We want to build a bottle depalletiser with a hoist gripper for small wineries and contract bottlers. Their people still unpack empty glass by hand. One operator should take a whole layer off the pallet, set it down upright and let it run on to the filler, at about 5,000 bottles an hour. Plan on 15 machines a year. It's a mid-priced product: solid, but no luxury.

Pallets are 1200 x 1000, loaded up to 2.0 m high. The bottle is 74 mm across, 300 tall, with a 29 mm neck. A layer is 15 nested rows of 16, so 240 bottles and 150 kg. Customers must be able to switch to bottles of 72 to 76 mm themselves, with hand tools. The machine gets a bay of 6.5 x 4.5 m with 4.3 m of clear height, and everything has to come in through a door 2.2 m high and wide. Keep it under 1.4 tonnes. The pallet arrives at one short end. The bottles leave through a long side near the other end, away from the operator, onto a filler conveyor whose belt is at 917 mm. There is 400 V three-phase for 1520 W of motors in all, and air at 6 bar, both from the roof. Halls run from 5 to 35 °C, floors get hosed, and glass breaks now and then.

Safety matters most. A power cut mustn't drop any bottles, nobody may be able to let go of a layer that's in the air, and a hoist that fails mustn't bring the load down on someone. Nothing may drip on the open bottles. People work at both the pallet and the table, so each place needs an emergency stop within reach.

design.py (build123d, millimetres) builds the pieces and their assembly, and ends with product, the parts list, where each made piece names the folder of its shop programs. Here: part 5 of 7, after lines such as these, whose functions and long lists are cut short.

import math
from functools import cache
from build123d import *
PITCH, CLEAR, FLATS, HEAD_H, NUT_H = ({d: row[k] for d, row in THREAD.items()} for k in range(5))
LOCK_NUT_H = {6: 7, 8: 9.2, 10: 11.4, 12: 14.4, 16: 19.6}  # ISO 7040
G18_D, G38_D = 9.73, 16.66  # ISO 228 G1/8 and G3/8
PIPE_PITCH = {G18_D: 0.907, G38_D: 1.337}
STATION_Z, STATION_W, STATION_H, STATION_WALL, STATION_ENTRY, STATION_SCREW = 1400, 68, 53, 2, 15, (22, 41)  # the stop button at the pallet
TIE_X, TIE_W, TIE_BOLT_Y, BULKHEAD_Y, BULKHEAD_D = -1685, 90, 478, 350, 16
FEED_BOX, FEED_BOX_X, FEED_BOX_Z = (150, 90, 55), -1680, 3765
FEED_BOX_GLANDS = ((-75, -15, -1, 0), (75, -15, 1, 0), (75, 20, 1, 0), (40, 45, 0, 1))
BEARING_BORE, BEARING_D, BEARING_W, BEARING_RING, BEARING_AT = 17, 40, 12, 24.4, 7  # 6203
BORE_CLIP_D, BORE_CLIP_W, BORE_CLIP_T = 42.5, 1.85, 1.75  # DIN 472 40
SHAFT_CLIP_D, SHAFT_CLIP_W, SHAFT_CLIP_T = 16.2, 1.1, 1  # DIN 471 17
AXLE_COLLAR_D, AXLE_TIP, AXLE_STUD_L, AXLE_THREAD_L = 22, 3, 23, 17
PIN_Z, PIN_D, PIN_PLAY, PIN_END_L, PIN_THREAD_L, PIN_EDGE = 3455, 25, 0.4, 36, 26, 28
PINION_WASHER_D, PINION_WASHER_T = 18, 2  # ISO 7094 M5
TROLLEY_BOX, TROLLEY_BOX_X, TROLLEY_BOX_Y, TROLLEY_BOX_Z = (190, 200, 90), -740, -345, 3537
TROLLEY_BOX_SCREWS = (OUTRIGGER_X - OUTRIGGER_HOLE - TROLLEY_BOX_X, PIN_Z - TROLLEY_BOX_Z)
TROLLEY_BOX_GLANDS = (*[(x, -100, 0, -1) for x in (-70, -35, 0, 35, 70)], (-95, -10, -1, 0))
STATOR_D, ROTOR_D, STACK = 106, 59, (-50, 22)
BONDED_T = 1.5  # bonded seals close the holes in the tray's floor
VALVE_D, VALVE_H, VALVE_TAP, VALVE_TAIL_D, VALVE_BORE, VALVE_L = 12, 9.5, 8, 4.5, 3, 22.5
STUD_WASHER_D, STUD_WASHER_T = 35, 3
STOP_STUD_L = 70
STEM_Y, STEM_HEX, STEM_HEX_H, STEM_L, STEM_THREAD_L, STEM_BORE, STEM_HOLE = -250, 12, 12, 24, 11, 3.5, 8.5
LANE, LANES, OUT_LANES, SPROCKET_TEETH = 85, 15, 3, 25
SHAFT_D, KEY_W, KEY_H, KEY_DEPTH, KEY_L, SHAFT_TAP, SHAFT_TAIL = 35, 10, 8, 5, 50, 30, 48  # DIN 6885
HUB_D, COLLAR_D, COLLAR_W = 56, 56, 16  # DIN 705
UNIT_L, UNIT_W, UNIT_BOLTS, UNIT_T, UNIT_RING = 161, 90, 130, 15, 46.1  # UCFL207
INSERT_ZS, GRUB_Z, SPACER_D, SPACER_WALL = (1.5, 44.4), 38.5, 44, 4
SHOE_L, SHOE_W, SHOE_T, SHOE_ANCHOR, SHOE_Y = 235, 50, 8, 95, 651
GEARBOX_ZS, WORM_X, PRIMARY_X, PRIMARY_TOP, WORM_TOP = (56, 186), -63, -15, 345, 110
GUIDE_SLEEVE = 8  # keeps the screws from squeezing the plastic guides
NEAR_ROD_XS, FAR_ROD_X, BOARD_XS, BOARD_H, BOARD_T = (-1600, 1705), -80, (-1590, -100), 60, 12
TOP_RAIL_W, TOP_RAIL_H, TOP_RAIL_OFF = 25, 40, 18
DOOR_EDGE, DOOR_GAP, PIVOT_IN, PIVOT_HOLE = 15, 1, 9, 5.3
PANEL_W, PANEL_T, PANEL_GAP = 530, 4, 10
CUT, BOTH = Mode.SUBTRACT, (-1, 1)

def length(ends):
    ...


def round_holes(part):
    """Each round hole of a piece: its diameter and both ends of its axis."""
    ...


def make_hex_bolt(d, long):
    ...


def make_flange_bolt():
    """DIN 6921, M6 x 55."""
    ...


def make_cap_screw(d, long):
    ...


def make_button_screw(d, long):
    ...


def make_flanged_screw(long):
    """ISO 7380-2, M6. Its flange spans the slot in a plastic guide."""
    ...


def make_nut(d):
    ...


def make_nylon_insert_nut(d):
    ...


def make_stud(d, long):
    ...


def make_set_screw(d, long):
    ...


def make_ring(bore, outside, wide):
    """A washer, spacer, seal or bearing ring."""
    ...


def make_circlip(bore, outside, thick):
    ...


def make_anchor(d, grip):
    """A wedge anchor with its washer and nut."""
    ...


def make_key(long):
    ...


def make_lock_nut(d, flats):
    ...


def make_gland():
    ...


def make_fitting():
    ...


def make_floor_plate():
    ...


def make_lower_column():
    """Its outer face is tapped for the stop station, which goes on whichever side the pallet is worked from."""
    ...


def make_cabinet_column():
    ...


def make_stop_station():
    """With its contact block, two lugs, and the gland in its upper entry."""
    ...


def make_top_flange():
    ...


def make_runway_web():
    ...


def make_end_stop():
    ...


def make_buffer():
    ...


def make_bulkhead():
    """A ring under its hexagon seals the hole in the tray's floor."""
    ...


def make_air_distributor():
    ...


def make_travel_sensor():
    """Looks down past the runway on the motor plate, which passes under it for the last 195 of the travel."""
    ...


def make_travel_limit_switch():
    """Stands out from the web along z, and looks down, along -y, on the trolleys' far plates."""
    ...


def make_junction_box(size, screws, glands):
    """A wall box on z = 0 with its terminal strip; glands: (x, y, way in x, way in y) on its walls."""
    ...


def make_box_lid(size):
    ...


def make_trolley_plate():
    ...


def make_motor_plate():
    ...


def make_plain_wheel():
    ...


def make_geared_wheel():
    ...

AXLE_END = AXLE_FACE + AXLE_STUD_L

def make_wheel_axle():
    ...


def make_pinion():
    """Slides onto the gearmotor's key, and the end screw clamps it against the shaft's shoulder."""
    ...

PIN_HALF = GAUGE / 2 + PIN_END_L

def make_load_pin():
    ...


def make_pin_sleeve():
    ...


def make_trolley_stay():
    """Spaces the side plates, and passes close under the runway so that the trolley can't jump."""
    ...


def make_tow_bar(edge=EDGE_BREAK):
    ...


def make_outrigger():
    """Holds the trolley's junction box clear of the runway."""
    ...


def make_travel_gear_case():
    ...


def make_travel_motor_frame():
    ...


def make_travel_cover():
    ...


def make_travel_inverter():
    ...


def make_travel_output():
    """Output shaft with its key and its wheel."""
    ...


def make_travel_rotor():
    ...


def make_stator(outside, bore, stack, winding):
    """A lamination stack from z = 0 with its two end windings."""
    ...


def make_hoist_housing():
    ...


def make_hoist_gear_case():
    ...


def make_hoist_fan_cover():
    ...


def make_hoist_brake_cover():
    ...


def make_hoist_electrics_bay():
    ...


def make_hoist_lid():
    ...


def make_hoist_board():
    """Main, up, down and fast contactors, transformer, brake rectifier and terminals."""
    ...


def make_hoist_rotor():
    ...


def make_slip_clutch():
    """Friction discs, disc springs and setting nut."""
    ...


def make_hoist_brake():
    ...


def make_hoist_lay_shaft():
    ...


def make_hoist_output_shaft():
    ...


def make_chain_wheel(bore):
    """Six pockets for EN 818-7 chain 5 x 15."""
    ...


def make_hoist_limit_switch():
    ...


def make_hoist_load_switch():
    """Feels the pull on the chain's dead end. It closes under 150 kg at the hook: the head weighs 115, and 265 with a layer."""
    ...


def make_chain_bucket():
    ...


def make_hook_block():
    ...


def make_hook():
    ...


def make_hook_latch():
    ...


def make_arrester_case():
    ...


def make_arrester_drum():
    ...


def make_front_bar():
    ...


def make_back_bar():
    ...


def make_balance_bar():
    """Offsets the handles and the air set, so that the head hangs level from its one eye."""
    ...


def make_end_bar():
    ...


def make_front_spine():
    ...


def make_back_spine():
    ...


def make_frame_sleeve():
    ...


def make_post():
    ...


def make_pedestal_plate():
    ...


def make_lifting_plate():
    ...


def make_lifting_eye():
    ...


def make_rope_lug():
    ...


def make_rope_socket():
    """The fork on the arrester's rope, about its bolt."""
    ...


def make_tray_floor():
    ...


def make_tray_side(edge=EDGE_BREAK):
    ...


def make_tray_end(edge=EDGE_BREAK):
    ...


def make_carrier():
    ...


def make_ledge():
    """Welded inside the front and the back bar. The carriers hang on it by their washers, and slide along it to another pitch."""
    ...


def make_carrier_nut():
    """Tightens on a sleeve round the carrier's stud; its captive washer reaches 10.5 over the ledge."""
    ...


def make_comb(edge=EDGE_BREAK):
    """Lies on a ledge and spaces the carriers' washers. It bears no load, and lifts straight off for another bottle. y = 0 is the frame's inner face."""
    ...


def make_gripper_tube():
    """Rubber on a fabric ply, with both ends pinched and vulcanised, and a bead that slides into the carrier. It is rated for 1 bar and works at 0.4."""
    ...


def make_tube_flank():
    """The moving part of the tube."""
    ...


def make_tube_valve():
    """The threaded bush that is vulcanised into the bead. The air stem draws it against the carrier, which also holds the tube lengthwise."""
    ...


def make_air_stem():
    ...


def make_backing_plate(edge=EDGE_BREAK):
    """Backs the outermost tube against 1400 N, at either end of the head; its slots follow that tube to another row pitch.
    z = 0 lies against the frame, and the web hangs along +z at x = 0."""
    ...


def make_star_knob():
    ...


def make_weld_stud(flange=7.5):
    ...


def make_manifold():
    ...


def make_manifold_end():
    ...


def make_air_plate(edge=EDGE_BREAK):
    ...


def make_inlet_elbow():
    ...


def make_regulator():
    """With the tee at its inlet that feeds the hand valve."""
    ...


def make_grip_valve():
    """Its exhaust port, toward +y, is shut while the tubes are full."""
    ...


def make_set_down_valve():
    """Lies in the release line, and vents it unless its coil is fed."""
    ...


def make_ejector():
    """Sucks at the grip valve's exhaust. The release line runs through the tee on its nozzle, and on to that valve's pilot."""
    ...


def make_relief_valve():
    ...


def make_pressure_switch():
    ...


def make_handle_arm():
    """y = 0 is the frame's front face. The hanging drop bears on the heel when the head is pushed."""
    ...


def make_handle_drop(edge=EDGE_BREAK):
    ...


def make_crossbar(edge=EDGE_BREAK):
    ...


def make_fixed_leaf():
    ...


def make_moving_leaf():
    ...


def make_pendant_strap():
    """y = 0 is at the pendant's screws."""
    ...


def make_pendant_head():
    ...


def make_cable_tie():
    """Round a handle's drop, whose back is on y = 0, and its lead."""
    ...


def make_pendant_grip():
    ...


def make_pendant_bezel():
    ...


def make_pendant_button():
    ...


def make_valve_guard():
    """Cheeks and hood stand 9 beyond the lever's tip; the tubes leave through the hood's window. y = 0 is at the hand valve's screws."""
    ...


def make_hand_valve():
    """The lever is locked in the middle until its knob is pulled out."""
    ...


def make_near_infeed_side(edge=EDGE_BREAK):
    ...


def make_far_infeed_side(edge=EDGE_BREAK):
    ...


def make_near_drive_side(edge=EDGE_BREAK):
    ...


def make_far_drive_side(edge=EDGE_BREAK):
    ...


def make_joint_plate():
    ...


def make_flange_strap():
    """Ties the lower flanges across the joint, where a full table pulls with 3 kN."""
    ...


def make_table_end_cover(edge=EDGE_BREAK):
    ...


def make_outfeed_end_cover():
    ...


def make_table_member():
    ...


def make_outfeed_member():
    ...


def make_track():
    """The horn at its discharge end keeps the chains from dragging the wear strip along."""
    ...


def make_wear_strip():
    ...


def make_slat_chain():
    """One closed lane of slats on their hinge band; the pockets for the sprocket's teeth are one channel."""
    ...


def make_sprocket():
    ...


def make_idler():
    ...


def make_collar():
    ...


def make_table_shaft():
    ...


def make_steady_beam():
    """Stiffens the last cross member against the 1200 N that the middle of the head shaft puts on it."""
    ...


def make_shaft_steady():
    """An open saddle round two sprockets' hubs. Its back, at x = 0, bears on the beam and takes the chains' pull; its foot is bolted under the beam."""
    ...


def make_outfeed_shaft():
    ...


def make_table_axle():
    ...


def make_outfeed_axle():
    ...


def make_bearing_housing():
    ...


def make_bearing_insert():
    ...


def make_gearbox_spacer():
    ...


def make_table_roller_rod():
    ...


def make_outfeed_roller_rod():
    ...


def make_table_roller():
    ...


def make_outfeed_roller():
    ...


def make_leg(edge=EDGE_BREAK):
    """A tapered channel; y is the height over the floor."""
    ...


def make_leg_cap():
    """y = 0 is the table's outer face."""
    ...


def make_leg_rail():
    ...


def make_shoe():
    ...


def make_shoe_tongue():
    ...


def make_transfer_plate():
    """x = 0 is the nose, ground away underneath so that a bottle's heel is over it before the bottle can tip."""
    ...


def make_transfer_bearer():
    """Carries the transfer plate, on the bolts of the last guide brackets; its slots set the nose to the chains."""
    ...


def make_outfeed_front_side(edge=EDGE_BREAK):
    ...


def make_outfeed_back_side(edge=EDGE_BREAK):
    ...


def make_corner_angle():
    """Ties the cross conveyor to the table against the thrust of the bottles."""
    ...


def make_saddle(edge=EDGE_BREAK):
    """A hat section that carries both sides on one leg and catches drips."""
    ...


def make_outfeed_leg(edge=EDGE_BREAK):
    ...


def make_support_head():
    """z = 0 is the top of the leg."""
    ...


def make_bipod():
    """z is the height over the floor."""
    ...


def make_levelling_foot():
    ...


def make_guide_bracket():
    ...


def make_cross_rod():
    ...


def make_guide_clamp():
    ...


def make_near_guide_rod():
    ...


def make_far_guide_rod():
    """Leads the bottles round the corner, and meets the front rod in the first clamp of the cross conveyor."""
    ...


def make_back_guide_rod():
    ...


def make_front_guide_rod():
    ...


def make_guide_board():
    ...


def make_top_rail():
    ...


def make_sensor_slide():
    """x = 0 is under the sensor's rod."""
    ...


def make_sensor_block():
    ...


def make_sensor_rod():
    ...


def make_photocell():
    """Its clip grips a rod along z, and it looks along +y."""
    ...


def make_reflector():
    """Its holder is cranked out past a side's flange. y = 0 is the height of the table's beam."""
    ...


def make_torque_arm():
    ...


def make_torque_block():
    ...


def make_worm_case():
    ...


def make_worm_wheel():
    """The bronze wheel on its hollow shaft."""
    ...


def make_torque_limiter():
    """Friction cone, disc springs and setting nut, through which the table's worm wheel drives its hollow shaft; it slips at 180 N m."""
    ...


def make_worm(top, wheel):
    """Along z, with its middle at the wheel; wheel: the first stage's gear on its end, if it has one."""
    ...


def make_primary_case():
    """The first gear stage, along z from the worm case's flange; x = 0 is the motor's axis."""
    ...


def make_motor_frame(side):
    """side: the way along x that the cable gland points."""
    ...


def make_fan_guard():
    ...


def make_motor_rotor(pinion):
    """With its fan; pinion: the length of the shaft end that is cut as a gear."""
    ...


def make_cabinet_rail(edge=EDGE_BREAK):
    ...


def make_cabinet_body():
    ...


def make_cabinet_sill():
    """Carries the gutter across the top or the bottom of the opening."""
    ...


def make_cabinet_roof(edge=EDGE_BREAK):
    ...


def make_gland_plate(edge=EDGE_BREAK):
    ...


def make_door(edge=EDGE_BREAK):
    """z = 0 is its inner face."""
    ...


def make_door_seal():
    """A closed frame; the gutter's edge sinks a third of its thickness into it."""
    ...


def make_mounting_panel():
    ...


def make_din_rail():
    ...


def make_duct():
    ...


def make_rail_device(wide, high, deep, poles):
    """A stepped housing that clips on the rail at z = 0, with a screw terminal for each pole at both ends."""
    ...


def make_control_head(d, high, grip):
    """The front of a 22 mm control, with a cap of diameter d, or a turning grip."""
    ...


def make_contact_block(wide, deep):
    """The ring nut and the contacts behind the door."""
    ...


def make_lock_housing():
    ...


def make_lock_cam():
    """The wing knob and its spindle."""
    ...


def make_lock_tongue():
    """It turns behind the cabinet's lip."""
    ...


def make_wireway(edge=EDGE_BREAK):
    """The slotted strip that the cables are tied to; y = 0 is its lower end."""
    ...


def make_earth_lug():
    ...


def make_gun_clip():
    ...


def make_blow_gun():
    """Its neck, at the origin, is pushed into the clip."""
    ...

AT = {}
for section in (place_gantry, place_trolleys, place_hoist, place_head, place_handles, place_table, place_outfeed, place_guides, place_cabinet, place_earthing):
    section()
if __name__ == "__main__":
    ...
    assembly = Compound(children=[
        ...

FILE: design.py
        *[at * make_hex_bolt(10, 30) for at in AT["Tie bolt"]],  # Tie bolt
        *[at * make_nylon_insert_nut(10) for at in AT["Tie nut"]],  # Tie nut
        *[at * make_hex_bolt(10, 35) for at in AT["Stop bolt"]],  # Stop bolt
        *[at * make_nylon_insert_nut(10) for at in AT["Stop nut"]],  # Stop nut
        *[at * make_nylon_insert_nut(8) for at in AT["Buffer nut"]],  # Buffer nut
        *[at * make_buffer() for at in AT["Buffer"]],  # Buffer
        *[at * make_bulkhead() for at in AT["Bulkhead union"]],  # Bulkhead union
        *[at * make_lock_nut(BULKHEAD_D, 22) for at in AT["Bulkhead nut"]],  # Bulkhead nut
        *[at * make_travel_sensor() for at in AT["Travel sensor"]],  # Travel sensor
        *[at * make_hex_bolt(6, 12) for at in AT["Travel sensor screw"]],  # Travel sensor screw
        *[at * make_travel_limit_switch() for at in AT["Travel limit switch"]],  # Travel limit switch
        *[at * make_junction_box(FEED_BOX, (0, 0), FEED_BOX_GLANDS) for at in AT["Feed box"]],  # Feed box
        *[at * make_box_lid(FEED_BOX) for at in AT["Feed box lid"]],  # Feed box lid
        *[at * make_stop_station() for at in AT["Stop station"]],  # Stop station
        *[at * make_cap_screw(6, 16) for at in AT["Feed box bolt"]],  # Feed box bolt
        *[at * make_nylon_insert_nut(6) for at in AT["Feed box nut"]],  # Feed box nut
        *[at * make_air_distributor() for at in AT["Air distributor"]],  # Air distributor
        *[at * make_weld_stud() for at in AT["Distributor stud"]],  # Distributor stud
        *[at * make_nylon_insert_nut(6) for at in AT["Distributor nut"]],  # Distributor nut
        *[at * make_motor_plate() for at in AT["Motor plate"]],  # Motor plate
        *[at * make_trolley_plate() for at in AT["Trolley plate"]],  # Trolley plate
        *[at * make_outrigger() for at in AT["Outrigger"]],  # Outrigger
        *[at * make_tow_bar() for at in AT["Tow bar"]],  # Tow bar
        *[at * make_geared_wheel() for at in AT["Geared wheel"]],  # Geared wheel
        *[at * make_plain_wheel() for at in AT["Plain wheel"]],  # Plain wheel
        *[at * make_pinion() for at in AT["Pinion"]],  # Pinion
        *[at * make_ring(CLEAR[5], PINION_WASHER_D, PINION_WASHER_T) for at in AT["Pinion washer"]],  # Pinion washer
        *[at * make_button_screw(5, 12) for at in AT["Pinion screw"]],  # Pinion screw
        *[at * make_wheel_axle() for at in AT["Wheel axle"]],  # Wheel axle
        *[at * make_load_pin() for at in AT["Load pin"]],  # Load pin
        *[at * make_pin_sleeve() for at in AT["Pin sleeve"]],  # Pin sleeve
        *[at * make_trolley_stay() for at in AT["Trolley stay"]],  # Trolley stay
        *[at * make_ring(BEARING_BORE, BEARING_RING, BEARING_W) for at in AT["Wheel bearing inner ring"]],  # Wheel bearing inner ring
        *[at * make_ring(BEARING_RING + 0.4, BEARING_D, BEARING_W) for at in AT["Wheel bearing outer ring"]],  # Wheel bearing outer ring
        *[at * make_circlip(35, BORE_CLIP_D, BORE_CLIP_T) for at in AT["Bore circlip"]],  # Bore circlip
        *[at * make_circlip(SHAFT_CLIP_D, 21, SHAFT_CLIP_T) for at in AT["Shaft circlip"]],  # Shaft circlip
        *[at * make_nut(12) for at in AT["Axle nut"]],  # Axle nut
        *[at * make_nylon_insert_nut(16) for at in AT["Pin nut"]],  # Pin nut
        *[at * make_hex_bolt(10, 25) for at in AT["Stay bolt"]],  # Stay bolt
        *[at * make_hex_bolt(6, 10) for at in AT["Outrigger screw"]],  # Outrigger screw
        *[at * make_cap_screw(8, 20) for at in AT["Travel drive screw"]],  # Travel drive screw
        *[at * make_cap_screw(6, 16) for at in AT["Trolley box bolt"]],  # Trolley box bolt
        *[at * make_nylon_insert_nut(6) for at in AT["Trolley box nut"]],  # Trolley box nut
        *[at * make_junction_box(TROLLEY_BOX, TROLLEY_BOX_SCREWS, TROLLEY_BOX_GLANDS) for at in AT["Trolley box"]],  # Trolley box
        *[at * make_box_lid(TROLLEY_BOX) for at in AT["Trolley box lid"]],  # Trolley box lid
        *[at * make_travel_gear_case() for at in AT["Travel gear case"]],  # Travel gear case
        *[at * make_travel_motor_frame() for at in AT["Travel motor frame"]],  # Travel motor frame
        *[at * make_travel_cover() for at in AT["Travel cover"]],  # Travel cover
        *[at * make_travel_inverter() for at in AT["Travel inverter board"]],  # Travel inverter board
        *[at * make_travel_output() for at in AT["Travel output shaft"]],  # Travel output shaft
        *[at * make_travel_rotor() for at in AT["Travel rotor"]],  # Travel rotor
        *[at * make_stator(74, 40, 56, 14) for at in AT["Travel stator"]],  # Travel stator
        *[at * make_ring(10.2, 70, 22) for at in AT["Travel brake"]],  # Travel brake
        *[at * make_ring(17.05, 35, 10) for at in AT["Travel output bearing"]],  # Travel output bearing
        *[at * make_ring(10.05, 26, 8) for at in AT["Travel rotor bearing"]],  # Travel rotor bearing
        *[at * make_hoist_housing() for at in AT["Hoist housing"]],  # Hoist housing
        *[at * make_hoist_gear_case() for at in AT["Hoist gear case"]],  # Hoist gear case
        *[at * make_hoist_fan_cover() for at in AT["Hoist fan cover"]],  # Hoist fan cover
        *[at * make_hoist_brake_cover() for at in AT["Hoist brake cover"]],  # Hoist brake cover
        *[at * make_hoist_electrics_bay() for at in AT["Hoist electrics bay"]],  # Hoist electrics bay
        *[at * make_hoist_lid() for at in AT["Hoist lid"]],  # Hoist lid
        *[at * make_hoist_board() for at in AT["Hoist control board"]],  # Hoist control board
        *[at * make_hoist_rotor() for at in AT["Hoist rotor"]],  # Hoist rotor
        *[at * make_stator(STATOR_D, ROTOR_D + 1, length(STACK), 20) for at in AT["Hoist stator"]],  # Hoist stator
        *[at * make_slip_clutch() for at in AT["Slip clutch"]],  # Slip clutch
        *[at * make_hoist_brake() for at in AT["Hoist brake"]],  # Hoist brake
        *[at * make_ring(15, 62, 7) for at in AT["Hoist brake disc"]],  # Hoist brake disc
        *[at * make_hoist_lay_shaft() for at in AT["Hoist lay shaft"]],  # Hoist lay shaft
        *[at * make_hoist_output_shaft() for at in AT["Hoist output shaft"]],  # Hoist output shaft
        *[at * make_chain_wheel(25) for at in AT["Chain wheel"]],  # Chain wheel
        *[at * make_hoist_limit_switch() for at in AT["Hoist limit switch"]],  # Hoist limit switch
        *[at * make_hoist_load_switch() for at in AT["Hoist load switch"]],  # Hoist load switch
        *[at * make_ring(15.05, 35, 11) for at in AT["Hoist shaft bearing"]],  # Hoist shaft bearing
        *[at * make_ring(25.05, 47, 12) for at in AT["Hoist output bearing"]],  # Hoist output bearing
        *[at * make_ring(25.05, 47, 7) for at in AT["Hoist lip seal"]],  # Hoist lip seal
        *[at * make_chain_bucket() for at in AT["Chain bucket"]],  # Chain bucket
        *[at * make_hook_block() for at in AT["Hook block"]],  # Hook block
        *[at * make_chain_wheel(16.1) for at in AT["Block sheave"]],  # Block sheave
        *[at * make_hook() for at in AT["Hook"]],  # Hook
        *[at * make_hook_latch() for at in AT["Hook latch"]],  # Hook latch
        *[at * make_cap_screw(4, 8) for at in AT["Latch screw"]],  # Latch screw
        *[at * make_arrester_case() for at in AT["Arrester case"]],  # Arrester case
        *[at * make_arrester_drum() for at in AT["Arrester drum"]],  # Arrester drum
        *[at * make_front_bar() for at in AT["Front bar"]],  # Front bar
        *[at * make_back_bar() for at in AT["Back bar"]],  # Back bar
        *[at * make_balance_bar() for at in AT["Balance bar"]],  # Balance bar
        *[at * make_end_bar() for at in AT["End bar"]],  # End bar
        *[at * make_front_spine() for at in AT["Front spine"]],  # Front spine
        *[at * make_back_spine() for at in AT["Back spine"]],  # Back spine
        *[at * make_post() for at in AT["Post"]],  # Post
        *[at * make_ledge() for at in AT["Ledge"]],  # Ledge
        *[at * make_lifting_plate() for at in AT["Lifting plate"]],  # Lifting plate
        *[at * make_lifting_eye() for at in AT["Lifting eye"]],  # Lifting eye
        *[at * make_rope_lug() for at in AT["Rope lug"]],  # Rope lug
        *[at * make_backing_plate() for at in AT["Backing plate"]],  # Backing plate
        *[at * make_pedestal_plate() for at in AT["Pedestal plate"]],  # Pedestal plate
        *[at * make_frame_sleeve() for at in AT["Frame sleeve"]],  # Frame sleeve
        *[at * make_tray_floor() for at in AT["Tray floor"]],  # Tray floor
        *[at * make_tray_side() for at in AT["Tray side"]],  # Tray side
        *[at * make_tray_end() for at in AT["Tray end"]],  # Tray end
        *[at * make_comb() for at in AT["Comb"]],  # Comb
        *[at * make_air_plate() for at in AT["Air plate"]],  # Air plate
        *[at * make_carrier() for at in AT["Carrier"]],  # Carrier
        *[at * make_carrier() for at in AT["Orange carrier"]],  # Orange carrier
        *[at * make_manifold() for at in AT["Manifold"]],  # Manifold
        *[at * make_manifold_end() for at in AT["Manifold end"]],  # Manifold end
        *[at * make_air_stem() for at in AT["Air stem"]],  # Air stem
        *[at * make_gripper_tube() for at in AT["Gripper tube"]],  # Gripper tube
        *[at * make_tube_flank() for at in AT["Tube flank"]],  # Tube flank
        *[at * make_tube_valve() for at in AT["Tube valve"]],  # Tube valve
        *[at * make_stud(6, STOP_STUD_L) for at in AT["Carrier stop stud"]],  # Carrier stop stud
        *[at * make_carrier_nut() for at in AT["Carrier nut"]],  # Carrier nut
        *[at * make_star_knob() for at in AT["Comb knob"]],  # Comb knob
        *[at * make_fitting() for at in AT["Push-in fitting"]],  # Push-in fitting
        *[at * make_inlet_elbow() for at in AT["Inlet elbow"]],  # Inlet elbow
        *[at * make_rope_socket() for at in AT["Rope socket"]],  # Rope socket
        *[at * make_hex_bolt(10, 25) for at in AT["Lifting bolt"]],  # Lifting bolt
        *[at * make_ring(10.7, 16, BONDED_T) for at in AT["Lifting seal"]],  # Lifting seal
        *[at * make_hex_bolt(12, 45) for at in AT["Rope socket bolt"]],  # Rope socket bolt
        *[at * make_nylon_insert_nut(12) for at in AT["Rope socket nut"]],  # Rope socket nut
        *[at * make_flange_bolt() for at in AT["Backing bolt"]],  # Backing bolt
        *[at * make_nylon_insert_nut(6) for at in AT["Backing nut"]],  # Backing nut
        *[at * make_hex_bolt(6, 80) for at in AT["Manifold bolt"]],  # Manifold bolt
        *[at * make_nylon_insert_nut(6) for at in AT["Manifold nut"]],  # Manifold nut
        *[at * make_hex_bolt(6, 55) for at in AT["Air plate bolt"]],  # Air plate bolt
        *[at * make_nylon_insert_nut(6) for at in AT["Air plate nut"]],  # Air plate nut
        *[at * make_cap_screw(4, 10) for at in AT["Air unit screw"]],  # Air unit screw
        *[at * make_regulator() for at in AT["Regulator"]],  # Regulator
        *[at * make_grip_valve() for at in AT["Grip valve"]],  # Grip valve
        *[at * make_set_down_valve() for at in AT["Set-down valve"]],  # Set-down valve
        *[at * make_ejector() for at in AT["Ejector"]],  # Ejector
        *[at * make_relief_valve() for at in AT["Relief valve"]],  # Relief valve
        *[at * make_pressure_switch() for at in AT["Pressure switch"]],  # Pressure switch
        *[at * make_handle_arm() for at in AT["Handle arm"]],  # Handle arm
        *[at * make_handle_drop() for at in AT["Handle drop"]],  # Handle drop
        *[at * make_crossbar() for at in AT["Crossbar"]],  # Crossbar
        *[at * make_pendant_strap() for at in AT["Pendant strap"]],  # Pendant strap
        *[at * make_valve_guard() for at in AT["Valve guard"]],  # Valve guard
        *[at * make_fixed_leaf() for at in AT["Fixed leaf"]],  # Fixed leaf
        *[at * make_moving_leaf() for at in AT["Moving leaf"]],  # Moving leaf
        *[at * make_pendant_head() for at in AT["Pendant head"]],  # Pendant head
        *[at * make_pendant_grip() for at in AT["Pendant grip"]],  # Pendant grip
        *[at * make_pendant_bezel() for at in AT["Pendant bezel"]],  # Pendant bezel
        *[at * make_pendant_button() for at in AT["Pendant white button"]],  # Pendant white button
        *[at * make_pendant_button() for at in AT["Pendant black button"]],  # Pendant black button
        *[at * make_hand_valve() for at in AT["Hand valve"]],  # Hand valve
        *[at * make_hex_bolt(6, 55) for at in AT["Handle bolt"]],  # Handle bolt
        *[at * make_nylon_insert_nut(6) for at in AT["Handle nut"]],  # Handle nut
        *[at * make_button_screw(5, 8) for at in AT["Fixed leaf screw"]],  # Fixed leaf screw
        *[at * make_button_screw(5, 8) for at in AT["Moving leaf screw"]],  # Moving leaf screw
        *[at * make_hex_bolt(5, 12) for at in AT["Strap screw"]],  # Strap screw
        *[at * make_hex_bolt(5, 16) for at in AT["Pendant screw"]],  # Pendant screw
        *[at * make_ring(5.3, 15, 1) for at in AT["Strap washer"]],  # Strap washer
        *[at * make_cable_tie() for at in AT["Cable tie"]],  # Cable tie
        *[at * make_cap_screw(4, 10) for at in AT["Hand valve screw"]],  # Hand valve screw
        *[at * make_button_screw(5, 8) for at in AT["Guard screw"]],  # Guard screw
        *[at * make_near_infeed_side() for at in AT["Near infeed side"]],  # Near infeed side
        *[at * make_far_infeed_side() for at in AT["Far infeed side"]],  # Far infeed side
        *[at * make_near_drive_side() for at in AT["Near drive side"]],  # Near drive side
        *[at * make_far_drive_side() for at in AT["Far drive side"]],  # Far drive side
        *[at * make_joint_plate() for at in AT["Joint plate"]],  # Joint plate
        *[at * make_flange_strap() for at in AT["Flange strap"]],  # Flange strap
        *[at * make_shoe_tongue() for at in AT["Shoe tongue"]],  # Shoe tongue
        *[at * make_table_end_cover() for at in AT["Table end cover"]],  # Table end cover
        *[at * make_table_member() for at in AT["Table member"]],  # Table member
        *[at * make_steady_beam() for at in AT["Steady beam"]],  # Steady beam
        *[at * make_shaft_steady() for at in AT["Shaft steady"]],  # Shaft steady
        *[at * make_leg() for at in AT["Leg"]],  # Leg
        *[at * make_leg_cap() for at in AT["Leg cap"]],  # Leg cap
        *[at * make_leg_rail() for at in AT["Leg rail"]],  # Leg rail
        *[at * make_shoe() for at in AT["Shoe"]],  # Shoe
        *[at * make_torque_arm() for at in AT["Torque arm"]],  # Torque arm
        *[at * make_torque_block() for at in AT["Torque block"]],  # Torque block
        *[at * make_transfer_bearer() for at in AT["Transfer bearer"]],  # Transfer bearer
        *[at * make_transfer_plate() for at in AT["Transfer plate"]],  # Transfer plate
        *[at * make_sensor_rod() for at in AT["Sensor rod"]],  # Sensor rod
        *[at * make_sensor_slide() for at in AT["Sensor slide"]],  # Sensor slide
        *[at * make_sensor_block() for at in AT["Sensor block"]],  # Sensor block
        *[at * make_hex_bolt(10, 16) for at in AT["Joint bolt"]],  # Joint bolt
        *[at * make_hex_bolt(8, 20) for at in AT["Leg bolt"]],  # Leg bolt
        *[at * make_nut(8) for at in AT["Leg nut"]],  # Leg nut
        *[at * make_hex_bolt(10, 16) for at in AT["Shoe bolt"]],  # Shoe bolt
        *[at * make_anchor(10, SHOE_T) for at in AT["Shoe anchor"]],  # Shoe anchor
        *[at * make_button_screw(6, 16) for at in AT["Transfer bolt"]],  # Transfer bolt
        *[at * make_nylon_insert_nut(6) for at in AT["Transfer nut"]],  # Transfer nut
        *[at * make_cap_screw(6, 20) for at in AT["Sensor slide bolt"]],  # Sensor slide bolt
        *[at * make_nut(6) for at in AT["Sensor slide nut"]],  # Sensor slide nut
        *[at * make_cap_screw(6, 60) for at in AT["Sensor block screw"]],  # Sensor block screw
        *[at * make_set_screw(6, 12) for at in AT["Sensor set screw"]],  # Sensor set screw
        *[at * make_photocell() for at in AT["Photocell"]],  # Photocell
        *[at * make_reflector() for at in AT["Reflector"]],  # Reflector
        *[at * make_outfeed_front_side() for at in AT["Outfeed front side"]],  # Outfeed front side
        *[at * make_outfeed_back_side() for at in AT["Outfeed back side"]],  # Outfeed back side
        *[at * make_outfeed_end_cover() for at in AT["Outfeed end cover"]],  # Outfeed end cover

        *[at * make_saddle() for at in AT["Saddle"]],  # Saddle
        *[at * make_outfeed_leg() for at in AT["Outfeed leg"]],  # Outfeed leg
        *[at * make_outfeed_member() for at in AT["Outfeed member"]],  # Outfeed member
        *[at * make_support_head() for at in AT["Support head"]],  # Support head
        *[at * make_bipod() for at in AT["Bipod"]],  # Bipod
        *[at * make_levelling_foot() for at in AT["Levelling foot"]],  # Levelling foot
        *[at * make_hex_bolt(6, 12) for at in AT["Saddle bolt"]],  # Saddle bolt
        *[at * make_nut(6) for at in AT["Saddle nut"]],  # Saddle nut
        *[at * make_corner_angle() for at in AT["Corner angle"]],  # Corner angle
        *[at * make_hex_bolt(8, 20) for at in AT["Corner web bolt"]],  # Corner web bolt
        *[at * make_nut(8) for at in AT["Corner web nut"]],  # Corner web nut
        *[at * make_hex_bolt(8, 20) for at in AT["Corner side bolt"]],  # Corner side bolt
        *[at * make_nut(8) for at in AT["Corner side nut"]],  # Corner side nut
        *[at * make_hex_bolt(8, 16) for at in AT["Support bolt"]],  # Support bolt
        *[at * make_table_shaft() for at in AT["Table shaft"]],  # Table shaft
        *[at * make_table_axle() for at in AT["Table axle"]],  # Table axle
        *[at * make_table_roller_rod() for at in AT["Table roller rod"]],  # Table roller rod
        *[at * make_track() for at in AT["Table track"]],  # Table track
        *[at * make_gearbox_spacer() for at in AT["Table gearbox spacer"]],  # Table gearbox spacer
        *[at * make_table_roller() for at in AT["Table roller"]],  # Table roller
        *[at * make_wear_strip() for at in AT["Table wear strip"]],  # Table wear strip
        *[at * make_slat_chain() for at in AT["Table chain"]],  # Table chain
        *[at * make_sprocket() for at in AT["Table sprocket"]],  # Table sprocket
        *[at * make_idler() for at in AT["Table idler"]],  # Table idler
        *[at * make_key(LANES * LANE - 5) for at in AT["Table sprocket key"]],  # Table sprocket key
        *[at * make_key(KEY_L) for at in AT["Table gearbox key"]],  # Table gearbox key
        *[at * make_collar() for at in AT["Table collar"]],  # Table collar
        *[at * make_set_screw(8, 10) for at in AT["Table collar screw"]],  # Table collar screw
        *[at * make_bearing_housing() for at in AT["Table bearing housing"]],  # Table bearing housing
        *[at * make_bearing_insert() for at in AT["Table bearing insert"]],  # Table bearing insert
        *[at * make_set_screw(8, 8) for at in AT["Table grub screw"]],  # Table grub screw
        *[at * make_hex_bolt(14, 35) for at in AT["Table bearing bolt"]],  # Table bearing bolt
        *[at * make_nut(14) for at in AT["Table bearing nut"]],  # Table bearing nut
        *[at * make_ring(17, 30, 3) for at in AT["Axle washer"]],  # Axle washer
        *[at * make_hex_bolt(16, 30) for at in AT["Table axle bolt"]],  # Table axle bolt
        *[at * make_hex_bolt(10, 20) for at in AT["Table member bolt"]],  # Table member bolt
        *[at * make_nut(10) for at in AT["Table member nut"]],  # Table member nut
        *[at * make_hex_bolt(8, 16) for at in AT["Table cover bolt"]],  # Table cover bolt
        *[at * make_nut(8) for at in AT["Table cover nut"]],  # Table cover nut
        *[at * make_hex_bolt(6, 30) for at in AT["Table roller bolt"]],  # Table roller bolt
        *[at * make_nut(6) for at in AT["Table roller nut"]],  # Table roller nut
        *[at * make_hex_bolt(8, 20) for at in AT["Table gearbox screw"]],  # Table gearbox screw
        *[at * make_hex_bolt(10, 70) for at in AT["Table torque bolt"]],  # Table torque bolt
        *[at * make_nut(10) for at in AT["Table torque nut"]],  # Table torque nut
        *[at * make_ring(13.5, 44, 4) for at in AT["Shaft washer"]],  # Shaft washer
        *[at * make_hex_bolt(12, 25) for at in AT["Table shaft bolt"]],  # Table shaft bolt
        *[at * make_worm_case() for at in AT["Table worm case"]],  # Table worm case
        *[at * make_primary_case() for at in AT["Table primary case"]],  # Table primary case
        *[at * make_worm_wheel() for at in AT["Table worm wheel"]],  # Table worm wheel
        *[at * make_torque_limiter() for at in AT["Table torque limiter"]],  # Table torque limiter
        *[at * make_worm(300, 87.5) for at in AT["Table worm"]],  # Table worm
        *[at * make_ring(50.05, 80, 16) for at in AT["Table wheel bearing"]],  # Table wheel bearing
        *[at * make_ring(50.05, 72, 8) for at in AT["Table lip seal"]],  # Table lip seal
        *[at * make_ring(20.05, 47, 14) for at in AT["Table worm bearing"]],  # Table worm bearing
        *[at * make_motor_frame(-1) for at in AT["Table motor frame"]],  # Table motor frame
        *[at * make_fan_guard() for at in AT["Table fan guard"]],  # Table fan guard
        *[at * make_motor_rotor(63) for at in AT["Table rotor"]],  # Table rotor
        *[at * make_stator(110, 64, 65, 20) for at in AT["Table stator"]],  # Table stator
        *[at * make_ring(15.05, 35, 11) for at in AT["Table rotor bearing"]],  # Table rotor bearing
        *[at * make_outfeed_shaft() for at in AT["Outfeed shaft"]],  # Outfeed shaft
        *[at * make_outfeed_axle() for at in AT["Outfeed axle"]],  # Outfeed axle
        *[at * make_outfeed_roller_rod() for at in AT["Outfeed roller rod"]],  # Outfeed roller rod
        *[at * make_track() for at in AT["Outfeed track"]],  # Outfeed track
        *[at * make_gearbox_spacer() for at in AT["Outfeed gearbox spacer"]],  # Outfeed gearbox spacer
        *[at * make_outfeed_roller() for at in AT["Outfeed roller"]],  # Outfeed roller
        *[at * make_wear_strip() for at in AT["Outfeed wear strip"]],  # Outfeed wear strip
        *[at * make_slat_chain() for at in AT["Outfeed chain"]],  # Outfeed chain
        *[at * make_sprocket() for at in AT["Outfeed sprocket"]],  # Outfeed sprocket
        *[at * make_idler() for at in AT["Outfeed idler"]],  # Outfeed idler
        *[at * make_key(OUT_LANES * LANE - 5) for at in AT["Outfeed sprocket key"]],  # Outfeed sprocket key
        *[at * make_key(KEY_L) for at in AT["Outfeed gearbox key"]],  # Outfeed gearbox key
        *[at * make_collar() for at in AT["Outfeed collar"]],  # Outfeed collar
        *[at * make_set_screw(8, 10) for at in AT["Outfeed collar screw"]],  # Outfeed collar screw
        *[at * make_bearing_housing() for at in AT["Outfeed bearing housing"]],  # Outfeed bearing housing
        *[at * make_bearing_insert() for at in AT["Outfeed bearing insert"]],  # Outfeed bearing insert
        *[at * make_set_screw(8, 8) for at in AT["Outfeed grub screw"]],  # Outfeed grub screw
        *[at * make_hex_bolt(14, 35) for at in AT["Outfeed bearing bolt"]],  # Outfeed bearing bolt
        *[at * make_nut(14) for at in AT["Outfeed bearing nut"]],  # Outfeed bearing nut
        *[at * make_hex_bolt(16, 30) for at in AT["Outfeed axle bolt"]],  # Outfeed axle bolt
        *[at * make_hex_bolt(10, 16) for at in AT["Outfeed member bolt"]],  # Outfeed member bolt
        *[at * make_nut(10) for at in AT["Outfeed member nut"]],  # Outfeed member nut
        *[at * make_hex_bolt(8, 16) for at in AT["Outfeed cover bolt"]],  # Outfeed cover bolt
        *[at * make_nut(8) for at in AT["Outfeed cover nut"]],  # Outfeed cover nut
        *[at * make_hex_bolt(6, 30) for at in AT["Outfeed roller bolt"]],  # Outfeed roller bolt
        *[at * make_nut(6) for at in AT["Outfeed roller nut"]],  # Outfeed roller nut
        *[at * make_hex_bolt(8, 20) for at in AT["Outfeed gearbox screw"]],  # Outfeed gearbox screw
        *[at * make_hex_bolt(10, 70) for at in AT["Outfeed torque bolt"]],  # Outfeed torque bolt
        *[at * make_nut(10) for at in AT["Outfeed torque nut"]],  # Outfeed torque nut
        *[at * make_hex_bolt(12, 25) for at in AT["Outfeed shaft bolt"]],  # Outfeed shaft bolt
        *[at * make_worm_case() for at in AT["Outfeed worm case"]],  # Outfeed worm case
        *[at * make_worm_wheel() for at in AT["Outfeed worm wheel"]],  # Outfeed worm wheel
        *[at * make_worm(WORM_TOP, 0) for at in AT["Outfeed worm"]],  # Outfeed worm
        *[at * make_ring(50.05, 80, 16) for at in AT["Outfeed wheel bearing"]],  # Outfeed wheel bearing
        *[at * make_ring(50.05, 72, 8) for at in AT["Outfeed lip seal"]],  # Outfeed lip seal
        *[at * make_ring(20.05, 47, 14) for at in AT["Outfeed worm bearing"]],  # Outfeed worm bearing
        *[at * make_motor_frame(1) for at in AT["Outfeed motor frame"]],  # Outfeed motor frame
        *[at * make_fan_guard() for at in AT["Outfeed fan guard"]],  # Outfeed fan guard
        *[at * make_motor_rotor(0) for at in AT["Outfeed rotor"]],  # Outfeed rotor
        *[at * make_stator(110, 64, 65, 20) for at in AT["Outfeed stator"]],  # Outfeed stator
        *[at * make_ring(15.05, 35, 11) for at in AT["Outfeed rotor bearing"]],  # Outfeed rotor bearing
        *[at * make_near_guide_rod() for at in AT["Near guide rod"]],  # Near guide rod
        *[at * make_far_guide_rod() for at in AT["Far guide rod"]],  # Far guide rod
        *[at * make_front_guide_rod() for at in AT["Front guide rod"]],  # Front guide rod
        *[at * make_back_guide_rod() for at in AT["Back guide rod"]],  # Back guide rod
        *[at * make_cross_rod() for at in AT["Cross rod"]],  # Cross rod
        *[at * make_guide_board() for at in AT["Guide board"]],  # Guide board
        *[at * make_top_rail() for at in AT["Top rail"]],  # Top rail
        *[at * make_guide_bracket() for at in AT["Guide bracket"]],  # Guide bracket
        *[at * make_guide_clamp() for at in AT["Guide clamp"]],  # Guide clamp
        *[at * make_hex_bolt(8, 25) for at in AT["Guide bolt"]],  # Guide bolt
        *[at * make_nut(8) for at in AT["Guide nut"]],  # Guide nut
        *[at * make_flanged_screw(20) for at in AT["Guide board screw"]],  # Guide board screw
        *[at * make_flanged_screw(50) for at in AT["Top rail screw"]],  # Top rail screw
        *[at * make_ring(6.2, GUIDE_SLEEVE, BOARD_T) for at in AT["Guide board sleeve"]],  # Guide board sleeve
        *[at * make_ring(6.2, GUIDE_SLEEVE, TOP_RAIL_H) for at in AT["Top rail sleeve"]],  # Top rail sleeve
        *[at * make_cabinet_body() for at in AT["Cabinet body"]],  # Cabinet body
        *[at * make_cabinet_sill() for at in AT["Cabinet sill"]],  # Cabinet sill
        *[at * make_door() for at in AT["Door"]],  # Door
        *[at * make_cabinet_roof() for at in AT["Cabinet roof"]],  # Cabinet roof
        *[at * make_gland_plate() for at in AT["Gland plate"]],  # Gland plate
        *[at * make_cabinet_rail() for at in AT["Cabinet rail"]],  # Cabinet rail
        *[at * make_mounting_panel() for at in AT["Mounting panel"]],  # Mounting panel
        *[at * make_wireway() for at in AT["Wireway"]],  # Wireway
        *[at * make_door_seal() for at in AT["Door seal"]],  # Door seal
        *[at * make_hex_bolt(10, 100) for at in AT["Cabinet bolt"]],  # Cabinet bolt
        *[at * make_nut(10) for at in AT["Cabinet nut"]],  # Cabinet nut
        *[at * make_button_screw(5, 12) for at in AT["Door pivot"]],  # Door pivot
        *[at * make_nut(5) for at in AT["Pivot nut"]],  # Pivot nut
        *[at * make_ring(5.3, 10, DOOR_GAP) for at in AT["Pivot washer"]],  # Pivot washer
        *[at * make_ring(8.4, 16, PANEL_GAP) for at in AT["Panel spacer"]],  # Panel spacer
        *[at * make_hex_bolt(8, 25) for at in AT["Panel bolt"]],  # Panel bolt
        *[at * make_button_screw(4, 6) for at in AT["Earth screw"]],  # Earth screw
        *[at * make_button_screw(4, 6) for at in AT["Panel screw"]],  # Panel screw
        *[at * make_nut(4) for at in AT["Panel nut"]],  # Panel nut
        *[at * make_button_screw(4, 6) for at in AT["Wireway screw"]],  # Wireway screw
        *[at * make_button_screw(4, 6) for at in AT["Gun clip screw"]],  # Gun clip screw
        *[at * make_weld_stud(13) for at in AT["Earth stud"]],  # Earth stud
        *[at * make_earth_lug() for at in AT["Earth lug"]],  # Earth lug
        *[at * make_nylon_insert_nut(6) for at in AT["Earth nut"]],  # Earth nut
        *[at * make_din_rail() for at in AT["DIN rail"]],  # DIN rail
        *[at * make_duct() for at in AT["Wiring duct"]],  # Wiring duct
        *[at * make_rail_device(45, 90, 78, 3) for at in AT["Hoist breaker"]],  # Hoist breaker
        *[at * make_rail_device(45, 90, 78, 3) for at in AT["Table breaker"]],  # Table breaker
        *[at * make_rail_device(45, 90, 78, 3) for at in AT["Outfeed breaker"]],  # Outfeed breaker
        *[at * make_rail_device(36, 80, 62, 2) for at in AT["Fuse holder"]],  # Fuse holder
        *[at * make_rail_device(90, 96, 100, 4) for at in AT["Control transformer"]],  # Control transformer
        *[at * make_rail_device(45, 78, 86, 4) for at in AT["Contactor"]],  # Contactor
        *[at * make_rail_device(23, 100, 110, 3) for at in AT["Safety relay"]],  # Safety relay
        *[at * make_rail_device(23, 90, 76, 3) for at in AT["Jam timer relay"]],  # Jam timer relay
        *[at * make_rail_device(54, 90, 76, 6) for at in AT["Logic relay"]],  # Logic relay
        *[at * make_rail_device(312, 50, 60, 60) for at in AT["Terminal row"]],  # Terminal row
        *[at * make_gland() for at in AT["Cable gland"]],  # Cable gland
        *[at * make_lock_nut(20, 26) for at in AT["Gland nut"]],  # Gland nut
        *[at * make_control_head(26, 22, 0) for at in AT["Start button"]],  # Start button
        *[at * make_control_head(26, 22, 0) for at in AT["Stop button"]],  # Stop button
        *[at * make_control_head(40, 39, 0) for at in AT["Emergency stop"]],  # Emergency stop
        *[at * make_control_head(28, 22, 10) for at in AT["Selector switch"]],  # Selector switch
        *[at * make_control_head(44, 22, 12) for at in AT["Isolator handle"]],  # Isolator handle
        *[at * make_contact_block(30, 45) for at in AT["Contact block"]],  # Contact block
        *[at * make_contact_block(52, 70) for at in AT["Isolator"]],  # Isolator
        *[at * make_lock_housing() for at in AT["Lock housing"]],  # Lock housing
        *[at * make_lock_cam() for at in AT["Lock cam"]],  # Lock cam
        *[at * make_lock_tongue() for at in AT["Lock tongue"]],  # Lock tongue
        *[at * make_button_screw(6, 12) for at in AT["Lock screw"]],  # Lock screw
        *[at * make_lock_nut(22, 27) for at in AT["Lock nut"]],  # Lock nut
        *[at * make_gun_clip() for at in AT["Gun clip"]],  # Gun clip
        *[at * make_blow_gun() for at in AT["Blow gun"]],  # Blow gun
    ])

    # ---- Pieces
    STEEL, SHEET, GALVANISED, C45 = "mild steel S235", "steel DC01", "galvanised steel DX51D", "steel C45"
    STAINLESS, EXTRUDED, CAST = "stainless steel 304", "aluminium 6063-T6", "aluminium A380"
    CREAM, ORANGE, YELLOW, BLACK = "#e4dcc8 paint", "#f0701c paint", "#dda012 paint", "black paint"
    CABINET_GREY, GEAR_GREY, MOTOR_GREY = "#c4c0b0 paint", "#4a565e paint", "#2c3338 paint"
    SATIN, BRIGHT, ZINC, BLACK_PLASTIC = "stainless steel", "bright steel", "zinc steel", "black plastic"
    HOIST = "electric chain hoist 500 kg, 8 and 2 m/min, motor 400 V 0.75 kW, two-stage gearbox, slip clutch, brake and load switch"
    HOOK_BLOCK = "hook block for two falls of 5 x 15 chain, 500 kg, with swivel hook"
    ARRESTER = "load arrester 500 kg with retracting 5 mm wire rope"
    TRAVEL_DRIVE = "trolley travel geared motor 400 V 0.15 kW, gearbox 12:1, with brake and inverter"
    TABLE_DRIVE = "helical-worm geared motor 400 V 0.25 kW, gearbox 660:1, torque limiter 180 N m, hollow shaft 35"
    OUTFEED_DRIVE = "worm geared motor 400 V 0.37 kW, gearbox 40:1, hollow shaft 35"
    SLAT_CHAIN = "slat-top conveyor chain 82.5 wide, pitch 38.1, 170 links"
    FLANGE_UNIT = "two-bolt flange ball bearing for a 35 mm shaft"
    PENDANT = "pistol-grip pendant switch, two buttons of two steps, 48 V 3 A"
    GRIPPER_TUBE = "inflatable bottle gripper tube 1280 x 100, fabric-reinforced, vulcanised ends and M8 bush, 1 bar"
    HANDLE_HINGE = "stainless butt hinge 80 x 72 x 3"
    WELD_STUD = "weld stud M6 x 16, ISO 13918 PT, steel 4.8"
    LARGE_WASHER = "large washer ISO7093 M5, 15 x 1, zinc steel"
    DOOR_LOCK = "quarter-turn cabinet lock with wing knob"
    FEED_BOX_UNIT = "junction box 150 x 90 x 55, IP65, with terminals and glands"
    TROLLEY_BOX_UNIT = "junction box 190 x 200 x 90, IP65, with terminals and glands"
    COLLAR_THREAD = [{"male": False, "d": 8, "pitch": PITCH[8], "from": [COLLAR_D / 2, 0, COLLAR_W / 2], "to": [SHAFT_D / 2, 0, COLLAR_W / 2]}]
    INSERT_THREAD = [{"male": False, "d": 8, "pitch": PITCH[8], "from": [0, UNIT_RING / 2, GRUB_Z], "to": [0, SHAFT_D / 2, GRUB_Z]}]

    def made(folder, material, finish, **more):
        return {"folder": folder, "material": material, "finish": finish, **more}

    def bought(title, material, finish, grams, **more):
        return {"bought": title, "material": material, "finish": finish, "grams": grams, **more}

    def thread(male, d, start, end, pitch=None):
        return {"male": male, "d": d, "pitch": pitch or PITCH[d], "from": [0, 0, start], "to": [0, 0, end]}

    def tapped(part, *sizes):
        return [{"male": False, "d": d, "pitch": (PITCH | PIPE_PITCH)[d], "from": a, "to": b} for d, a, b in round_holes(part) if d in sizes]

    pieces = {
        # Gantry
        "Floor plate": made("floor_plate", STEEL, CREAM, threads=tapped(make_floor_plate(), 20)),
        "Cabinet column": made("cabinet_column", STEEL, CREAM, threads=tapped(make_cabinet_column(), 4)),
        "Foot plate": made("foot_plate", STEEL, CREAM),
        "Lower column": made("lower_column", STEEL, CREAM, threads=tapped(make_lower_column(), 4)),
        "Upper column": made("upper_column", STEEL, CREAM),
        "Column cap": made("column_cap", STEEL, CREAM),
        "Splice plate": made("splice_plate", STEEL, CREAM),
        "Column stretcher": made("column_stretcher", STEEL, CREAM),
        "Cross beam": made("cross_beam", STEEL, CREAM),
        "Seat plate": made("seat_plate", STEEL, CREAM),
        "Side beam": made("side_beam", STEEL, CREAM),
        "Brace": made("brace", STEEL, CREAM),
        "Truss plate": made("truss_plate", STEEL, CREAM),
        "Far stringer": made("far_stringer", STEEL, CREAM),
        "Cleat": made("cleat", STEEL, CREAM),
        "Runway web": made("runway_web", STEEL, CREAM, threads=tapped(make_runway_web(), 6)),
        "Running flange": made("running_flange", STEEL, CREAM),
        "Near tie": made("near_tie", STEEL, CREAM),
        "Far tie": made("far_tie", STEEL, CREAM),
        "Near stringer": made("near_stringer", STEEL, CREAM),
        "Top flange": made("top_flange", STEEL, CREAM, threads=tapped(make_top_flange(), 6)),
        "End stop": made("end_stop", STEEL, CREAM, threads=tapped(make_end_stop(), 8)),
        "Truss sleeve": made("truss_sleeve", STEEL, ZINC),
        "Cleat sleeve": made("cleat_sleeve", STEEL, ZINC),
        "Hanger sleeve": made("hanger_sleeve", STEEL, ZINC),
        "Column anchor": bought("wedge anchor M12 x 120 with nut and washer", "steel", CREAM, 125),
        "Jack stud": {"bought": "ROD M20x130", "finish": CREAM},
        "Levelling nut": {"bought": "ISO4032 M20", "finish": CREAM},
        "Foot nut": {"bought": "ISO4032 M20", "finish": CREAM},
        "Splice bolt": {"bought": "ISO4017 M12x120", "finish": CREAM},
        "Splice nut": {"bought": "ISO4032 M12", "finish": CREAM},
        "Truss bolt": {"bought": "ISO4017 M12x110", "finish": CREAM},
        "Truss nut": {"bought": "ISO4032 M12", "finish": CREAM},
        "Cleat bolt": {"bought": "ISO4017 M10x100", "finish": CREAM},
        "Cleat nut": {"bought": "ISO4032 M10", "finish": CREAM},
        "Stringer bolt": {"bought": "ISO4017 M10x25", "finish": CREAM},
        "Stringer nut": {"bought": "ISO4032 M10", "finish": CREAM},
        "Hanger bolt": {"bought": "ISO4017 M12x130"},
        "Hanger nut": {"bought": "ISO7040 M12"},
        "Tie bolt": {"bought": "ISO4017 M10x30", "finish": CREAM},
        "Tie nut": {"bought": "ISO7040 M10", "finish": CREAM},
        "Stop bolt": {"bought": "ISO4017 M10x35", "finish": CREAM},
        "Stop nut": {"bought": "ISO7040 M10", "finish": CREAM},
        "Buffer nut": {"bought": "ISO7040 M8"},
        "Buffer": bought("rubber buffer 30 x 20, stud M8 x 20", "rubber NR", "black rubber", 35, threads=[thread(True, 8, 0, -20)]),
        "Bulkhead union": bought("push-in bulkhead union M16 x 1 for 10 mm tube, with face seal", "brass", "nickel", 45, threads=[thread(True, BULKHEAD_D, 0, -24, 1)]),
        "Bulkhead nut": bought("lock nut M16 x 1", "brass", "nickel", 9, threads=[thread(False, BULKHEAD_D, 0, 5, 1)]),
        "Travel sensor": bought("photoelectric slow-down switch 48 V on its stand", "PA6", BLACK_PLASTIC, 220),
        "Travel sensor screw": {"bought": "ISO4017 M6x12"},
        "Travel limit switch": bought("photoelectric limit switch 48 V in a metal case, two cable entries", CAST, BLACK, 180),
        "Feed box": bought(FEED_BOX_UNIT, "PC", "dark grey plastic", 260),
        "Feed box lid": bought(FEED_BOX_UNIT, "PC", "dark grey plastic", 60),
        "Stop station": bought("control station 68 x 68 for one 22 mm button, 2 NC, with cable gland", "PC", "yellow plastic", 120,
                               threads=[thread(False, 22, STATION_H, STATION_H - 14, 1.5)]),
        "Feed box bolt": {"bought": "ISO4762 M6x16"},
        "Feed box nut": {"bought": "ISO7040 M6"},
        "Air distributor": bought("air distribution block for 20 mm pipe, push-in outlets 10 and 8, 16 bar", CAST, "aluminium", 110),
        "Distributor stud": bought(WELD_STUD, "steel", BRIGHT, 4, threads=[thread(True, 6, 2, 16)]),
        "Distributor nut": {"bought": "ISO7040 M6"},
        # Trolleys
        "Motor plate": made("motor_plate", STEEL, BLACK),
        "Trolley plate": made("trolley_plate", STEEL, BLACK),
        "Outrigger": made("outrigger", STEEL, BLACK),
        "Tow bar": made("tow_bar", STEEL, BLACK, threads=tapped(make_tow_bar(), 6)),
        "Geared wheel": made("geared_wheel", C45, "blackened steel"),
        "Plain wheel": made("plain_wheel", C45, "blackened steel"),
        "Pinion": made("pinion", C45, "blackened steel"),
        "Pinion washer": bought("washer ISO 7094 M5", "steel", "blackened steel", 3.6),
        "Pinion screw": {"bought": "ISO7380 M5x12"},
        "Wheel axle": made("wheel_axle", C45, "blackened steel", threads=[thread(True, 12, AXLE_END, AXLE_END - AXLE_THREAD_L)]),
        "Load pin": made("load_pin", C45, "blackened steel", threads=[thread(True, 16, s * PIN_HALF, s * (PIN_HALF - PIN_THREAD_L)) for s in BOTH]),
        "Pin sleeve": made("pin_sleeve", STEEL, ZINC),
        "Trolley stay": made("trolley_stay", STEEL, ZINC, threads=tapped(make_trolley_stay(), 10)),
        "Wheel bearing inner ring": {"bought": "BEARING 6203"},
        "Wheel bearing outer ring": {"bought": "BEARING 6203"},
        "Bore circlip": bought("internal circlip 40 x 1.75", "spring steel", "blackened steel", 5, flexible=True),
        "Shaft circlip": bought("external circlip 17 x 1", "spring steel", "blackened steel", 1, flexible=True),
        "Axle nut": {"bought": "ISO4032 M12"},
        "Pin nut": {"bought": "ISO7040 M16"},
        "Stay bolt": {"bought": "ISO4017 M10x25"},
        "Outrigger screw": {"bought": "ISO4017 M6x10"},
        "Travel drive screw": {"bought": "ISO4762 M8x20"},
        "Trolley box bolt": {"bought": "ISO4762 M6x16"},
        "Trolley box nut": {"bought": "ISO7040 M6"},
        "Trolley box": bought(TROLLEY_BOX_UNIT, "PC", "#cfcabe plastic", 700),
        "Trolley box lid": bought(TROLLEY_BOX_UNIT, "PC", "#cfcabe plastic", 170),
        "Travel gear case": bought(TRAVEL_DRIVE, CAST, BLACK, 1900, threads=tapped(make_travel_gear_case(), 8)),
        "Travel motor frame": bought(TRAVEL_DRIVE, CAST, BLACK, 600),
        "Travel cover": bought(TRAVEL_DRIVE, "PA6", BLACK_PLASTIC, 300),
        "Travel inverter board": bought(TRAVEL_DRIVE, "FR4", "green plastic", 250),
        "Travel output shaft": bought(TRAVEL_DRIVE, "steel", BRIGHT, 1400, threads=tapped(make_travel_output(), 5)),
        "Travel rotor": bought(TRAVEL_DRIVE, "steel", BRIGHT, 580),
        "Travel stator": bought(TRAVEL_DRIVE, "copper", "copper", 1500),
        "Travel brake": bought(TRAVEL_DRIVE, "steel", ZINC, 550),
        "Travel output bearing": bought(TRAVEL_DRIVE, "steel", BRIGHT, 39),
        "Travel rotor bearing": bought(TRAVEL_DRIVE, "steel", BRIGHT, 19),
        # Hoist and load arrester
        "Hoist housing": bought(HOIST, CAST, BLACK, 6500),
        "Hoist gear case": bought(HOIST, CAST, BLACK, 1900),
        "Hoist fan cover": bought(HOIST, "PA6", "dark grey plastic", 240),
        "Hoist brake cover": bought(HOIST, CAST, BLACK, 850),
        "Hoist electrics bay": bought(HOIST, CAST, BLACK, 750),
        "Hoist lid": bought(HOIST, "PA6", "#14b896 plastic", 180),
        "Hoist control board": bought(HOIST, "FR4", "green plastic", 1400),
        "Hoist rotor": bought(HOIST, "steel", BRIGHT, 1900),
        "Hoist stator": bought(HOIST, "copper", "copper", 4400),
        "Slip clutch": bought(HOIST, "steel", "blackened steel", 280),
        "Hoist brake": bought(HOIST, "steel", ZINC, 1200),
        "Hoist brake disc": bought(HOIST, "steel", "blackened steel", 100),
        "Hoist lay shaft": bought(HOIST, "steel", BRIGHT, 720),
        "Hoist output shaft": bought(HOIST, "steel", BRIGHT, 1950),
        "Chain wheel": bought(HOIST, "steel", "blackened steel", 400),
        "Hoist limit switch": bought(HOIST, "PA6", "yellow plastic", 200),
        "Hoist load switch": bought(HOIST, "PA6", BLACK_PLASTIC, 60),
        "Hoist shaft bearing": bought(HOIST, "steel", BRIGHT, 45),
        "Hoist output bearing": bought(HOIST, "steel", BRIGHT, 80),
        "Hoist lip seal": bought(HOIST, "rubber NBR", "black rubber", 14),
        "Chain bucket": bought(HOIST, "PP", BLACK_PLASTIC, 420),
        "Hook block": bought(HOOK_BLOCK, CAST, YELLOW, 650),
        "Block sheave": bought(HOOK_BLOCK, "steel", "blackened steel", 450),
        "Hook": bought(HOOK_BLOCK, "alloy steel 42CrMo4", "blackened steel", 260, threads=tapped(make_hook(), 4)),
        "Hook latch": bought("safety latch for hook 500 kg", "spring steel", ZINC, 3, flexible=True),
        "Latch screw": {"bought": "ISO4762 M4x8"},
        "Arrester case": bought(ARRESTER, "steel", YELLOW, 8000),
        "Arrester drum": bought(ARRESTER, CAST, BLACK, 9500),
        # Head
        "Front bar": made("front_bar", STEEL, ORANGE),
        "Back bar": made("back_bar", STEEL, ORANGE),
        "Balance bar": made("balance_bar", STEEL, ORANGE),
        "End bar": made("end_bar", STEEL, ORANGE),
        "Front spine": made("front_spine", STEEL, ORANGE),
        "Back spine": made("back_spine", STEEL, ORANGE),
        "Post": made("post", STEEL, ORANGE),
        "Ledge": made("ledge", STEEL, ORANGE, threads=tapped(make_ledge(), 6)),
        "Lifting plate": made("lifting_plate", STEEL, ORANGE),
        "Lifting eye": made("lifting_eye", STEEL, ORANGE),
        "Rope lug": made("rope_lug", STEEL, ORANGE),
        "Backing plate": made("backing_plate", STEEL, ORANGE),
        "Pedestal plate": made("pedestal_plate", STEEL, ORANGE, threads=tapped(make_pedestal_plate(), 10)),
        "Frame sleeve": made("frame_sleeve", STEEL, ZINC),
        "Tray floor": made("tray_floor", STAINLESS, SATIN),
        "Tray side": made("tray_side", STAINLESS, SATIN),
        "Tray end": made("tray_end", STAINLESS, SATIN),
        "Comb": made("comb", STAINLESS, SATIN),
        "Air plate": made("air_plate", STAINLESS, SATIN),
        "Carrier": made("carrier", EXTRUDED, "black anodised aluminium", threads=tapped(make_carrier(), 6)),
        "Orange carrier": made("carrier", EXTRUDED, "orange anodised aluminium", threads=tapped(make_carrier(), 6)),
        "Manifold": made("manifold", EXTRUDED, BLACK, threads=tapped(make_manifold(), G18_D, G38_D)),
        "Manifold end": made("manifold_end", EXTRUDED, BLACK),
        "Air stem": made("air_stem", "brass C360", "brass", threads=[thread(True, 8, -STEM_L, STEM_THREAD_L - STEM_L)]),
        "Gripper tube": bought(GRIPPER_TUBE, "rubber EPDM", "black rubber", 410),
        "Tube flank": bought(GRIPPER_TUBE, "rubber EPDM", "black rubber", 250),
        "Tube valve": bought(GRIPPER_TUBE, "brass", "brass", 7, threads=[thread(False, 8, 0, -VALVE_TAP)]),
        "Carrier stop stud": {"bought": "ROD M6x70"},
        "Carrier nut": bought("nylon-insert nut M6, class 8, with captive washer 35 x 3", "steel", ZINC, 25,
                              threads=[thread(False, 6, STUD_WASHER_T, STUD_WASHER_T + LOCK_NUT_H[6])]),
        "Comb knob": bought("star knob 32, M6x12 stud, DIN 6336", "PA6-GF30", BLACK_PLASTIC, 13, threads=[thread(True, 6, 0, -12)]),
        "Push-in fitting": bought("push-in pneumatic fitting G1/8, 8 mm tube, straight, 10 bar", "brass", "nickel", 17, threads=[thread(True, G18_D, 0, -6, PIPE_PITCH[G18_D])]),
        "Inlet elbow": bought("push-in elbow G3/8, 16 mm tube, swivelling, 10 bar", "brass", "nickel", 70, threads=[thread(True, G38_D, 0, -7, PIPE_PITCH[G38_D])]),
        "Rope socket": bought("swaged fork terminal for 5 mm wire rope", "steel", "blackened steel", 380),
        "Lifting bolt": {"bought": "ISO4017 M10x25"},
        "Lifting seal": bought("bonded seal M10, 10.7 x 16 x 1.5, nitrile, 400 bar", "steel", ZINC, 1),
        "Rope socket bolt": {"bought": "ISO4017 M12x45"},
        "Rope socket nut": {"bought": "ISO7040 M12"},
        "Backing bolt": bought("hex flange bolt DIN 6921, class 8.8, M6 x 55", "steel", ZINC, 15, threads=[thread(True, 6, 0, -55)]),
        "Backing nut": {"bought": "ISO7040 M6"},
